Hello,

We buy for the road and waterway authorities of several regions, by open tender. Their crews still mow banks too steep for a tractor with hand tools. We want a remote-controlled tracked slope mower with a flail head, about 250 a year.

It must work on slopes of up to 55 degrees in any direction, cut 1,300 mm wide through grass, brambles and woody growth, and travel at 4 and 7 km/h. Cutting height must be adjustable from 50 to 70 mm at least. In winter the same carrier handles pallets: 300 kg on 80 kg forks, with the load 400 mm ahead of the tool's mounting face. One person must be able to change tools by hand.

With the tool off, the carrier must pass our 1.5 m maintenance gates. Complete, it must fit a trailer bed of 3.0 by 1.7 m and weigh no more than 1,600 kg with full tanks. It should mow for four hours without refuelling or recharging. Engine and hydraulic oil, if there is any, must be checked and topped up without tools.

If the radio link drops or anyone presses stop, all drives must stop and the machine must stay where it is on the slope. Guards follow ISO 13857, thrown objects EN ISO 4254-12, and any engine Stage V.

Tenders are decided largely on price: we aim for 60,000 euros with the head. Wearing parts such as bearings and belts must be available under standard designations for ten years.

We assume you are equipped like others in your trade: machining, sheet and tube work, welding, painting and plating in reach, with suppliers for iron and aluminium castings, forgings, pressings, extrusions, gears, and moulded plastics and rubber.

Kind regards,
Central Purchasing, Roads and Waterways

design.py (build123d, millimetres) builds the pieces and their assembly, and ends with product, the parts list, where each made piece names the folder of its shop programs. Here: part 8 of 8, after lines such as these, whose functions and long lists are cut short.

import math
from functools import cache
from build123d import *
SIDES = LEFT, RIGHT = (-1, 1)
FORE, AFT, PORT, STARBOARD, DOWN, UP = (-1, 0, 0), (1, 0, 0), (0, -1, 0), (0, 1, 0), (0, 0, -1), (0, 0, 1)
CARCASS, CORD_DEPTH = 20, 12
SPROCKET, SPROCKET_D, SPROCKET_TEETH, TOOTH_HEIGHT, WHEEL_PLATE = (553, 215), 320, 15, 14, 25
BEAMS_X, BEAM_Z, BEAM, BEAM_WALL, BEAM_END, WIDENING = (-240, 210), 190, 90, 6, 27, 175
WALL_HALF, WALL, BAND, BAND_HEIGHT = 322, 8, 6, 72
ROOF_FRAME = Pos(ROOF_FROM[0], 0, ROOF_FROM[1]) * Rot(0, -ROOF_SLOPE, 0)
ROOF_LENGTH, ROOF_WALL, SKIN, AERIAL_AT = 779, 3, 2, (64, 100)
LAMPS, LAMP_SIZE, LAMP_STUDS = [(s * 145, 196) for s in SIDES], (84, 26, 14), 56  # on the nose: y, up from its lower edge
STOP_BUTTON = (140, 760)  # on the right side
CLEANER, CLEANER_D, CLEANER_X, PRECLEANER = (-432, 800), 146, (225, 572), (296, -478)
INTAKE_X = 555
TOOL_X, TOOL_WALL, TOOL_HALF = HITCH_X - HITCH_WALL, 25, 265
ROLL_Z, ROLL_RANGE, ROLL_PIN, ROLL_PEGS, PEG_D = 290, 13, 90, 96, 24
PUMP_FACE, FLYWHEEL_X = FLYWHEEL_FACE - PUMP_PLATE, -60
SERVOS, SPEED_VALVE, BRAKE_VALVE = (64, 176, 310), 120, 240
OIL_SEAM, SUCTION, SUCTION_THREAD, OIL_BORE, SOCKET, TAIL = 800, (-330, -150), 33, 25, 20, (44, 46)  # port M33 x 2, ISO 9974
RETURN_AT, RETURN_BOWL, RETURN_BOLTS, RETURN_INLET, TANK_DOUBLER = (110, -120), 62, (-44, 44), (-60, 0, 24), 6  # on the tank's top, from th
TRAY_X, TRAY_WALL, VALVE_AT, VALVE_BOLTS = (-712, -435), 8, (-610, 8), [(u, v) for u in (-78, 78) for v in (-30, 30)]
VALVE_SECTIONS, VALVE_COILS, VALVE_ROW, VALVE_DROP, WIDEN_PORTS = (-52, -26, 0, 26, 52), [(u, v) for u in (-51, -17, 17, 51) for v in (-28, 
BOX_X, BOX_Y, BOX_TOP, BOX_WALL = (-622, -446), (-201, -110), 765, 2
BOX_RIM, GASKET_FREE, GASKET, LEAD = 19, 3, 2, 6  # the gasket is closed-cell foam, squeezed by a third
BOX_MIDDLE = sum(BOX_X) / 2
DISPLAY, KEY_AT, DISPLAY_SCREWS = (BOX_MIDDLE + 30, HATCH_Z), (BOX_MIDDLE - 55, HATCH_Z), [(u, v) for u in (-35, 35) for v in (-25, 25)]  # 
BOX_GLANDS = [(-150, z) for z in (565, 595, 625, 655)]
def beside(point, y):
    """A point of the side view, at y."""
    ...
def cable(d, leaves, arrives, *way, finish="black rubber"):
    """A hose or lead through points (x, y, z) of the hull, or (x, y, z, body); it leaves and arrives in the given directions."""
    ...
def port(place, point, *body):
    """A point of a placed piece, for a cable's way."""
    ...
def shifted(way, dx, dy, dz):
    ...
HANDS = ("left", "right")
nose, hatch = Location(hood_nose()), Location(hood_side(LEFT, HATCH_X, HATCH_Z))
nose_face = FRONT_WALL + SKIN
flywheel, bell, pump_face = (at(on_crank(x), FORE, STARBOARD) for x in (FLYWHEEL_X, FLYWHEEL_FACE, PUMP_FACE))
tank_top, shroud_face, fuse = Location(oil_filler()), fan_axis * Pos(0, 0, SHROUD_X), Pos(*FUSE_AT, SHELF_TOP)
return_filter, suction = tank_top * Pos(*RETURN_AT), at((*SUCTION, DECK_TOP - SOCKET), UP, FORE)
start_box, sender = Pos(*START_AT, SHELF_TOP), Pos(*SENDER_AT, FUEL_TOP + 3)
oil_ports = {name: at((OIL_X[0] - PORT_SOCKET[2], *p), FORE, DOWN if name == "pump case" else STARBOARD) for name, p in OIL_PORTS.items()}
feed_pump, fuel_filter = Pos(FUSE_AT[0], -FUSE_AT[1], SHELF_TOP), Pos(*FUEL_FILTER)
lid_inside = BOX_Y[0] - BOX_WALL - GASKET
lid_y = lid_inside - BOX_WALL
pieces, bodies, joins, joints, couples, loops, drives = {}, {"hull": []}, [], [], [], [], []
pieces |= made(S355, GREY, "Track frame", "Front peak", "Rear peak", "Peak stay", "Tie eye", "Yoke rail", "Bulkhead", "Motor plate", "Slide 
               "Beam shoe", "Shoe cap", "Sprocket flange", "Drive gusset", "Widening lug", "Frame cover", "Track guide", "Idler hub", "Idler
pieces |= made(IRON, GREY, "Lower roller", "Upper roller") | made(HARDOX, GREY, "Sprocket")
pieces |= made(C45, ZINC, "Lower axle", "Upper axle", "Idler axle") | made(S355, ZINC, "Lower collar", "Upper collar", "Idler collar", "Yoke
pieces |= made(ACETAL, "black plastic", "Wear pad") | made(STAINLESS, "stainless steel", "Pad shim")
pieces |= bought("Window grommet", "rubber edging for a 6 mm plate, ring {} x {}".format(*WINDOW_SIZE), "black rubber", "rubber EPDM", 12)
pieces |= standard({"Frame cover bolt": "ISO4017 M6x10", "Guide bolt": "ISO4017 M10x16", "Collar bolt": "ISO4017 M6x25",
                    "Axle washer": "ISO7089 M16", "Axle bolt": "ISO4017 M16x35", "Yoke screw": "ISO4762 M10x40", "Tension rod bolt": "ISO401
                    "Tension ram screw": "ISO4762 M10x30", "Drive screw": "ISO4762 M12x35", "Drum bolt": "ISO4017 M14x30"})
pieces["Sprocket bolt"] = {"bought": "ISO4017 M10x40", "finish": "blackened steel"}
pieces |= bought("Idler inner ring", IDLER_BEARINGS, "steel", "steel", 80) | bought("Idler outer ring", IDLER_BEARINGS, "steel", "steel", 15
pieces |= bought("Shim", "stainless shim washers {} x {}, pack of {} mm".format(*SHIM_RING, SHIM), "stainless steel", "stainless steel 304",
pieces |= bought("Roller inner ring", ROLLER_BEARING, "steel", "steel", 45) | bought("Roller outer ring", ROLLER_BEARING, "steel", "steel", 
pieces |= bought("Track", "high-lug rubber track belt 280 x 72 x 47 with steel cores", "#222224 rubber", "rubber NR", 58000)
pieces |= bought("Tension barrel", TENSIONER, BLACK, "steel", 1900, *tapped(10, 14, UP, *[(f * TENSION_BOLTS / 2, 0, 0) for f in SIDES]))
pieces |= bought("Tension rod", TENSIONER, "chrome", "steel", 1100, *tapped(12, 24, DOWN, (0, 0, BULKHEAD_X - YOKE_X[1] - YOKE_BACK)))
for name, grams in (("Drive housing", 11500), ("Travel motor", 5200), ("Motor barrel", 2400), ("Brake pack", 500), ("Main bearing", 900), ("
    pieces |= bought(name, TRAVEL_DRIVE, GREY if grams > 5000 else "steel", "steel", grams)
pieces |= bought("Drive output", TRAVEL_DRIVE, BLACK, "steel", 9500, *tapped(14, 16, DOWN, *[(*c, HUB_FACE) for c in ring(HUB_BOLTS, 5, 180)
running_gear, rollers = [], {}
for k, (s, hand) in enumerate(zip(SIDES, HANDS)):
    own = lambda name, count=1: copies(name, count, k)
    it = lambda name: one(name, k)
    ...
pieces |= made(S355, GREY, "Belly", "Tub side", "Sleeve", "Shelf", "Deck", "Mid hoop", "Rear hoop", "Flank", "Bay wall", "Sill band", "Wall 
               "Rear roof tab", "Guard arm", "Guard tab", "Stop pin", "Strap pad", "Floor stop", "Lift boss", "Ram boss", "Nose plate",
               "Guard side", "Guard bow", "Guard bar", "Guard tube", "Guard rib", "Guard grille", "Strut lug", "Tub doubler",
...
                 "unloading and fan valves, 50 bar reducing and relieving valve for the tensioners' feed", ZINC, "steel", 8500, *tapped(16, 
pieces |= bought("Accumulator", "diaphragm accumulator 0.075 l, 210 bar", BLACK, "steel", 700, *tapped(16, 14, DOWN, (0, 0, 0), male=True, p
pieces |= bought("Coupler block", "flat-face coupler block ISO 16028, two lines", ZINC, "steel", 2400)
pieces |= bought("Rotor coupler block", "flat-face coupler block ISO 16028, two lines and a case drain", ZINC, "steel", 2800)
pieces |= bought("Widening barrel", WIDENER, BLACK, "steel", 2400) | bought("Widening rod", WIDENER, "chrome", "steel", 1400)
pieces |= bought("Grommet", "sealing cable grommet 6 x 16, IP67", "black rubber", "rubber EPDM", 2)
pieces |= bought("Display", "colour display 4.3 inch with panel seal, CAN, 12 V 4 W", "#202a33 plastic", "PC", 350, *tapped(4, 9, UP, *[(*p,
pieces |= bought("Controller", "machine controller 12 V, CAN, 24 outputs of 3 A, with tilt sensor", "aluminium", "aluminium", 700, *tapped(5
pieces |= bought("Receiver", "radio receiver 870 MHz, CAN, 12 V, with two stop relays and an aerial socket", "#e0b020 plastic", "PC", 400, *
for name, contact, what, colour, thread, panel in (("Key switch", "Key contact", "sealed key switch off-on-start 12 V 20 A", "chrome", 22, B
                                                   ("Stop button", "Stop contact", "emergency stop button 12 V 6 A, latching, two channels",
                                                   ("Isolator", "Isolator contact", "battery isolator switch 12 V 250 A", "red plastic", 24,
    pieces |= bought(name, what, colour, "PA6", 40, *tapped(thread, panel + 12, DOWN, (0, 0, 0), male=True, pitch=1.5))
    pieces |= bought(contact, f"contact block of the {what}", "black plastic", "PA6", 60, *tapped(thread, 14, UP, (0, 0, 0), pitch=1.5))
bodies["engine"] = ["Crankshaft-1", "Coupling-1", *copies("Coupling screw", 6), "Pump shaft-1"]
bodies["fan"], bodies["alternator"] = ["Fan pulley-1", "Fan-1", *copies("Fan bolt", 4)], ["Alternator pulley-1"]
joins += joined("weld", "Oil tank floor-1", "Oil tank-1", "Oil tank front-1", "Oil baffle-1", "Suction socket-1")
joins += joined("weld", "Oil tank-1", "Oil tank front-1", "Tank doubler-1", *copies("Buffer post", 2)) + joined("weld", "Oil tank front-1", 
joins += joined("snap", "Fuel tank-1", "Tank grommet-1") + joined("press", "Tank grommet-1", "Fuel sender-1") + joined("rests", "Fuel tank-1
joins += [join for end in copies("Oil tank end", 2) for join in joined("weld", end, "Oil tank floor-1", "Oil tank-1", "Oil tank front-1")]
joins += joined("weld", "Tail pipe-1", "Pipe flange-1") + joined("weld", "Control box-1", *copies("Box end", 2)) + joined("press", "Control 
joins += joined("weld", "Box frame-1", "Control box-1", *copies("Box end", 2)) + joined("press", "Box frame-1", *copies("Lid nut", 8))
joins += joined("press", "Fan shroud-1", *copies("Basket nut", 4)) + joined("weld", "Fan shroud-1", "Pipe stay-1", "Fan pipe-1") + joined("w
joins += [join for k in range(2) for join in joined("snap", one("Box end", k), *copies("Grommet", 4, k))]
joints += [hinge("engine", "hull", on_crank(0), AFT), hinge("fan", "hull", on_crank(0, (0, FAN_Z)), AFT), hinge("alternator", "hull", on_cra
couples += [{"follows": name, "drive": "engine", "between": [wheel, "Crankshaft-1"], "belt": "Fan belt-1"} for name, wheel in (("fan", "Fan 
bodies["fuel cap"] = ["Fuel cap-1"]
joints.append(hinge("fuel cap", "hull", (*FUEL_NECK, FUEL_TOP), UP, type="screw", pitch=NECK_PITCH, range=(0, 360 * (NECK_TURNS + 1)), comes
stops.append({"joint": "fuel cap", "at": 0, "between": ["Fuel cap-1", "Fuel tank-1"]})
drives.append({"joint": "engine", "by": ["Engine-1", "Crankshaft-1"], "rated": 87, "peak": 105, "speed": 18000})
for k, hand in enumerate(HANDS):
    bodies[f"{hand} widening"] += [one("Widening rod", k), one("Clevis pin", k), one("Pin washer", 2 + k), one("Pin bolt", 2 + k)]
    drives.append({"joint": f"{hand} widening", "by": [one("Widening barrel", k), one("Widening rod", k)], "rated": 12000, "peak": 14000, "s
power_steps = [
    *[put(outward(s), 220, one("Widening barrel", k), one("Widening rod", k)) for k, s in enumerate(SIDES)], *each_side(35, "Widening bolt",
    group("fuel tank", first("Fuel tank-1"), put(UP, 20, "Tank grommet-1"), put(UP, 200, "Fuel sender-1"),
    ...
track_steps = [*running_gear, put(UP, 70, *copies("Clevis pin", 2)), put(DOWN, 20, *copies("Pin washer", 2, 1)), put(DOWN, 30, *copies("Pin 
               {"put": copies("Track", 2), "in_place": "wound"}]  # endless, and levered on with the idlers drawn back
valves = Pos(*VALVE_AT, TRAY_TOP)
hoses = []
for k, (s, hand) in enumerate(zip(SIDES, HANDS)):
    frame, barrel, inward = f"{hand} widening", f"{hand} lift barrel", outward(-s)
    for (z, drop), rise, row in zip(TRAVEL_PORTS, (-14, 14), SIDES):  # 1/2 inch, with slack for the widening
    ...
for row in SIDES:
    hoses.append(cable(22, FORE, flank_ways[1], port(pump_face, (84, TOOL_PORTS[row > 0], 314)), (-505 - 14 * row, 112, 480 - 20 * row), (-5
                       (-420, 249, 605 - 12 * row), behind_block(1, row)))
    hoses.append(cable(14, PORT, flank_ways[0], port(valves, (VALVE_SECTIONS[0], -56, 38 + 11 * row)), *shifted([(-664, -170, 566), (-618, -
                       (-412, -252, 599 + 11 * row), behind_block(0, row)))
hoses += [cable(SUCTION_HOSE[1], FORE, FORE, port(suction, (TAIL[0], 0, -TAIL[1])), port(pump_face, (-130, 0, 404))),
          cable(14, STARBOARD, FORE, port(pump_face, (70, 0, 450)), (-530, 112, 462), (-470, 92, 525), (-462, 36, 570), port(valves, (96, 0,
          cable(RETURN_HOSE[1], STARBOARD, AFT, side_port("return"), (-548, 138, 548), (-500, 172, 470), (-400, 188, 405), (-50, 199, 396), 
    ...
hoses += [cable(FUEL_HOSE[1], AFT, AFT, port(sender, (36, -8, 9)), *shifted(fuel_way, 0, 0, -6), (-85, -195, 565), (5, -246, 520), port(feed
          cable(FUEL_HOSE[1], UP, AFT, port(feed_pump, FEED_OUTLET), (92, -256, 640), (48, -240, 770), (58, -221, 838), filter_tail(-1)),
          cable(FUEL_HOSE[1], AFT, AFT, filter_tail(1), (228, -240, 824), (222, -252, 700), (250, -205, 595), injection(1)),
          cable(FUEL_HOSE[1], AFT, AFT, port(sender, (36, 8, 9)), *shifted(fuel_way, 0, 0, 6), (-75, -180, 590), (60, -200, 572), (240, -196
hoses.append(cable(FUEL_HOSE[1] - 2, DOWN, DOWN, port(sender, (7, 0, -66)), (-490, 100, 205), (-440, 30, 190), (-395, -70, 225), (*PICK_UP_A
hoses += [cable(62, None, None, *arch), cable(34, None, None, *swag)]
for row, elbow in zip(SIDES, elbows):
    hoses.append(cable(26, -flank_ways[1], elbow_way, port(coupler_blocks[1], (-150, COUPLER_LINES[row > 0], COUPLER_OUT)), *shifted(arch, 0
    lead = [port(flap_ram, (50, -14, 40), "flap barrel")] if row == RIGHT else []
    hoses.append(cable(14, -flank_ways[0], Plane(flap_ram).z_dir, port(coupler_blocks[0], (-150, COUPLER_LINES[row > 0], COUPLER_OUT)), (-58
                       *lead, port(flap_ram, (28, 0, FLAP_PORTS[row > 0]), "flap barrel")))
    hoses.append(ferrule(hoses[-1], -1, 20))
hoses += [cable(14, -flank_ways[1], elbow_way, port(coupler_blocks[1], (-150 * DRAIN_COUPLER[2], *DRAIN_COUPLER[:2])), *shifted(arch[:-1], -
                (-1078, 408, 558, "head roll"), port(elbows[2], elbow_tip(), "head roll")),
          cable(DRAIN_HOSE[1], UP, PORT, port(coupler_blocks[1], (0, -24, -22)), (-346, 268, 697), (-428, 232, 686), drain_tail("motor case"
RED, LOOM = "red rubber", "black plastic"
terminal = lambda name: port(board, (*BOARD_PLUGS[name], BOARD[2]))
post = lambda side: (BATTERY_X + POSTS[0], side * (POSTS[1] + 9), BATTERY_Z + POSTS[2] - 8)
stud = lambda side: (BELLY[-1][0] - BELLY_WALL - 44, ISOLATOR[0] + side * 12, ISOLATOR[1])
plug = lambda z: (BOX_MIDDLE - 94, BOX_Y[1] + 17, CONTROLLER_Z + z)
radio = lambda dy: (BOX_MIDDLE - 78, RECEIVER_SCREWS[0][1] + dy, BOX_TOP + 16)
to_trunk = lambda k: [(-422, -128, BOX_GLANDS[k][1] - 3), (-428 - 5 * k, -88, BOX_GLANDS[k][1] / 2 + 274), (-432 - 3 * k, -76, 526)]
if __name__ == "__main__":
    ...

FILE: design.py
    lamps = [port(nose, (*p, nose_face - 12), "hood") for p in LAMPS]
    trunk = [(-402, -84, 504), (-300, -80, 512), (-170, -95, 512)]

    def box_lead(name, end, k, arrives, *way, finish=LOOM):
        """From a plug on the board, square through a grommet in the box's front (-1) or rear (1) end."""
        lead = cable(LEAD, PORT, arrives, terminal(name), (BOX_X[end > 0] + end * BOX_WALL / 2, *BOX_GLANDS[k]), *way, finish=finish)
        lead["through"][1][2] = (end, 0, 0)
        return lead

    leads = [cable(12, STARBOARD, AFT, post(RIGHT), (692, 132, 426), (625, 140, 420), (580, 150, 374), (622, 160, 330), (688, 163, 356), stud(LEFT), finish=RED),
             cable(12, FORE, FORE, stud(RIGHT), (640, 192, 372), (520, 165, 410), (380, 180, 440), (250, 190, 545), (120, 178, 575), finish=RED),
             cable(12, PORT, FORE, post(LEFT), (680, -135, 425), (600, -120, 405), (535, -110, 400)), cable(8, AFT, AFT, (120, 190, 588), (260, 200, 615), (405, 215, 630), finish=RED),
             cable(5, AFT, DOWN, (120, 192, 570), (150, 225, 545), port(fuse, (20, 0, 22)), finish=RED),
             cable(8, AFT, DOWN, (120, 184, 562), (200, 235, 565), port(start_box, (0, -8, 46)), finish=RED),
             cable(LEAD, UP, FORE, port(start_box, (-14, 10, 46)), (215, 250, 590), (160, 190, 596), (120, 170, 590), finish=RED),
             cable(LEAD, UP, AFT, port(start_box, (14, 10, 46)), (215, 258, 615), (30, 210, 645), (-30, 100, 690), (40, 30, 720), finish=RED),
             cable(LEAD, UP, STARBOARD, port(start_box, (26, -8, 46)), (225, 272, 630), (30, 226, 660), (-48, 100, 672), (-48, -100, 660), (10, -200, 660), (60, -165, 640), finish=RED),
             box_lead("supply", 1, 0, DOWN, *to_trunk(0), *trunk, (-135, 40, 600), (-70, 160, 605), (30, 235, 575), port(fuse, (-20, 0, 22)), finish=RED),
             box_lead("supply", 1, 1, AFT, *to_trunk(1), *shifted(trunk, 0, 0, 6), (-130, 0, 610), (10, 60, 640), finish="black rubber"),
             box_lead("engine", 1, 2, STARBOARD, *to_trunk(2), *shifted(trunk, 0, -9, 0), (-120, -180, 590), (20, -205, 640), (90, -165, 625)),
             box_lead("stop", 1, 3, UP, *to_trunk(3), *shifted(trunk, 0, 8, 0), (-140, 60, 620), (-40, 240, 640), (80, 280, 660), (STOP_BUTTON[0] - 8, WALL_HALF - 38, STOP_BUTTON[1] - 3)),
             box_lead("lamps", -1, 1, ahead, (-680, -158, 592), (-728, -180, 610), (-695, -200, 680, "hood"), (-645, -175, 705, "hood"), lamps[1]),  # round by the hood's pivot, with slack to open it
             box_lead("valves", -1, 0, AFT, (-672, -130, 605), (-668, -100, 668), plug(-18)),
             box_lead("controller", -1, 2, AFT, (-658, -136, 645), (-658, -102, 676), plug(-11)),
             box_lead("receiver", -1, 3, AFT, (-660, -158, 690), (-648, -160, 755), radio(-8)),
             cable(5, FORE, above_roof, radio(14), (-634, -112, 783), (-605, -90, 790), (-430, -110, 840), (-200, -115, 935), (-110, -30, 935), (-72, 70, 938), port(ROOF_FRAME, (*AERIAL_AT, -SKIN - 20)), finish=LOOM),
             cable(5, -ahead, ahead, lamps[1], (-628, -90, 775, "hood"), (-628, 90, 775, "hood"), lamps[0], finish=LOOM),
             cable(5, PORT, PORT, terminal("display"), (BOX_MIDDLE + 12, -150, 672), beside(DISPLAY, lid_y + 16), finish=LOOM),
             cable(5, PORT, PORT, terminal("key"), (BOX_MIDDLE - 22, -142, 676), beside(KEY_AT, lid_inside + 34), finish=LOOM)]
    leads += [cable(5, FORE, DOWN, plug(14), (-652, -70, 722), (VALVE_AT[0] + 0.8 * u - 8, VALVE_AT[1] + v - 12, 704), port(valves, (u, v, 124)), finish=LOOM) for u, v in VALVE_COILS]
    loom = [(-652, -69, 699), (-624, -45, 694), (-500, -56, 630), (-462, -60, 545)]
    across = lambda x: [*loom[:2], (-520, -20, 660), (-455, 50, 615), (-440, 104, 545), *[(-405, 102, 510)] * (x > -400), (x - 12, 88, 500)]
    leads += [cable(5, FORE, STARBOARD, plug(0), *loom, (PUMP_FACE - z - 30, -90, 505), port(pump_face, (-56, -72, z)), finish=LOOM) for z in (*SERVOS, SPEED_VALVE, BRAKE_VALVE)]
    leads += [cable(5, FORE, PORT, plug(0), *across(PUMP_FACE - z), port(pump_face, (56, -72, z)), finish=LOOM) for z in SERVOS]
    leads += [cable(5, FORE, DOWN, plug(6), *loom[:2], (-530, 10, 690), (-505, 85, 600), port(sender, (0, 0, 22)), finish=LOOM),
              cable(5, FORE, AFT, plug(6), *loom[:2], (-520, 10, 698), port(oil_ports["sender"], (0, 0, 26)), finish=LOOM),
              cable(5, FORE, DOWN, plug(0), *loom, *shifted(trunk, 0, 14, 4), (-140, 70, 608), (-40, 235, 615), (170, 280, 600), port(start_box, (-26, 14, 46)), finish=LOOM),
              cable(5, FORE, AFT, plug(0), *loom, *shifted(trunk, 0, -17, 0), (-110, -200, 610), (20, -280, 670), (200, -300, 740), (440, -298, 785), (INTAKE_X - 28, -300, CLEANER[1]), finish=LOOM),
              cable(5, PORT, FORE, (170, -165, 605), (185, -222, 575), (180, -248, 505), port(feed_pump, (34, 0, 38)), finish=LOOM)]

    RUN = 900
    turns = lambda diameter: math.degrees(2 * RUN / diameter)
    mowing = {"roll": RUN, "rotor": 1800, "engine": 1080, **{f"{hand} track": turns(SPROCKET_D + 2 * CORD_DEPTH) for hand in HANDS}, **{name: turns(d) for name, d in rollers.items()}}

    product = {
        "name": "Radio-controlled tracked slope mower with flail head",
        "yearly": 250,
        "pieces": pieces, "bodies": bodies, "joins": joins, "joints": joints, "stops": stops, "loops": loops, "couples": couples, "drives": drives,
        "cables": hoses + leads,
        "rolls": {"along": FORE, "wheels": [["rear roller", "Roller tube-1"]]},  # it runs on its tracks, and the head's roller only trails
        "tools": [{"on": "Hitch plate-1", "at": (TOOL_X, 0, ROLL_Z), "payload_kg": 300}],  # on 80 kg forks in place of the head, 400 further ahead: 3,300 N m at the lift
        "order": [*hull_steps, *power_steps, *lift_steps, *track_steps, *guard_steps, *cover_steps, *head_steps],
        "show": [{"move": {"lift": 24, "flap": 60}, "seconds": 1.2}, {"move": {"head roll": 10, "left widening": WIDENING, "right widening": WIDENING}, "seconds": 1},
                 {"move": {"head roll": 0, "rotor": 360}, "seconds": 0.8}, {"move": {"lift": 0, "flap": 0, "rotor": 720}, "seconds": 1},
                 {"move": mowing, "seconds": 2.5, "steady": True}],
        "spec": {"grams": 1360000, "volts": 12,  # carrier 1,200 kg and head 160 kg
                 "flows": [{"of": "oil", "bar": 0, "in": port(return_filter, (-50, 0, RETURN_INLET[2])), "out": port(suction, (30, 0, -TAIL[1])), "bore": 12}]},  # through the vented oil tank
    }
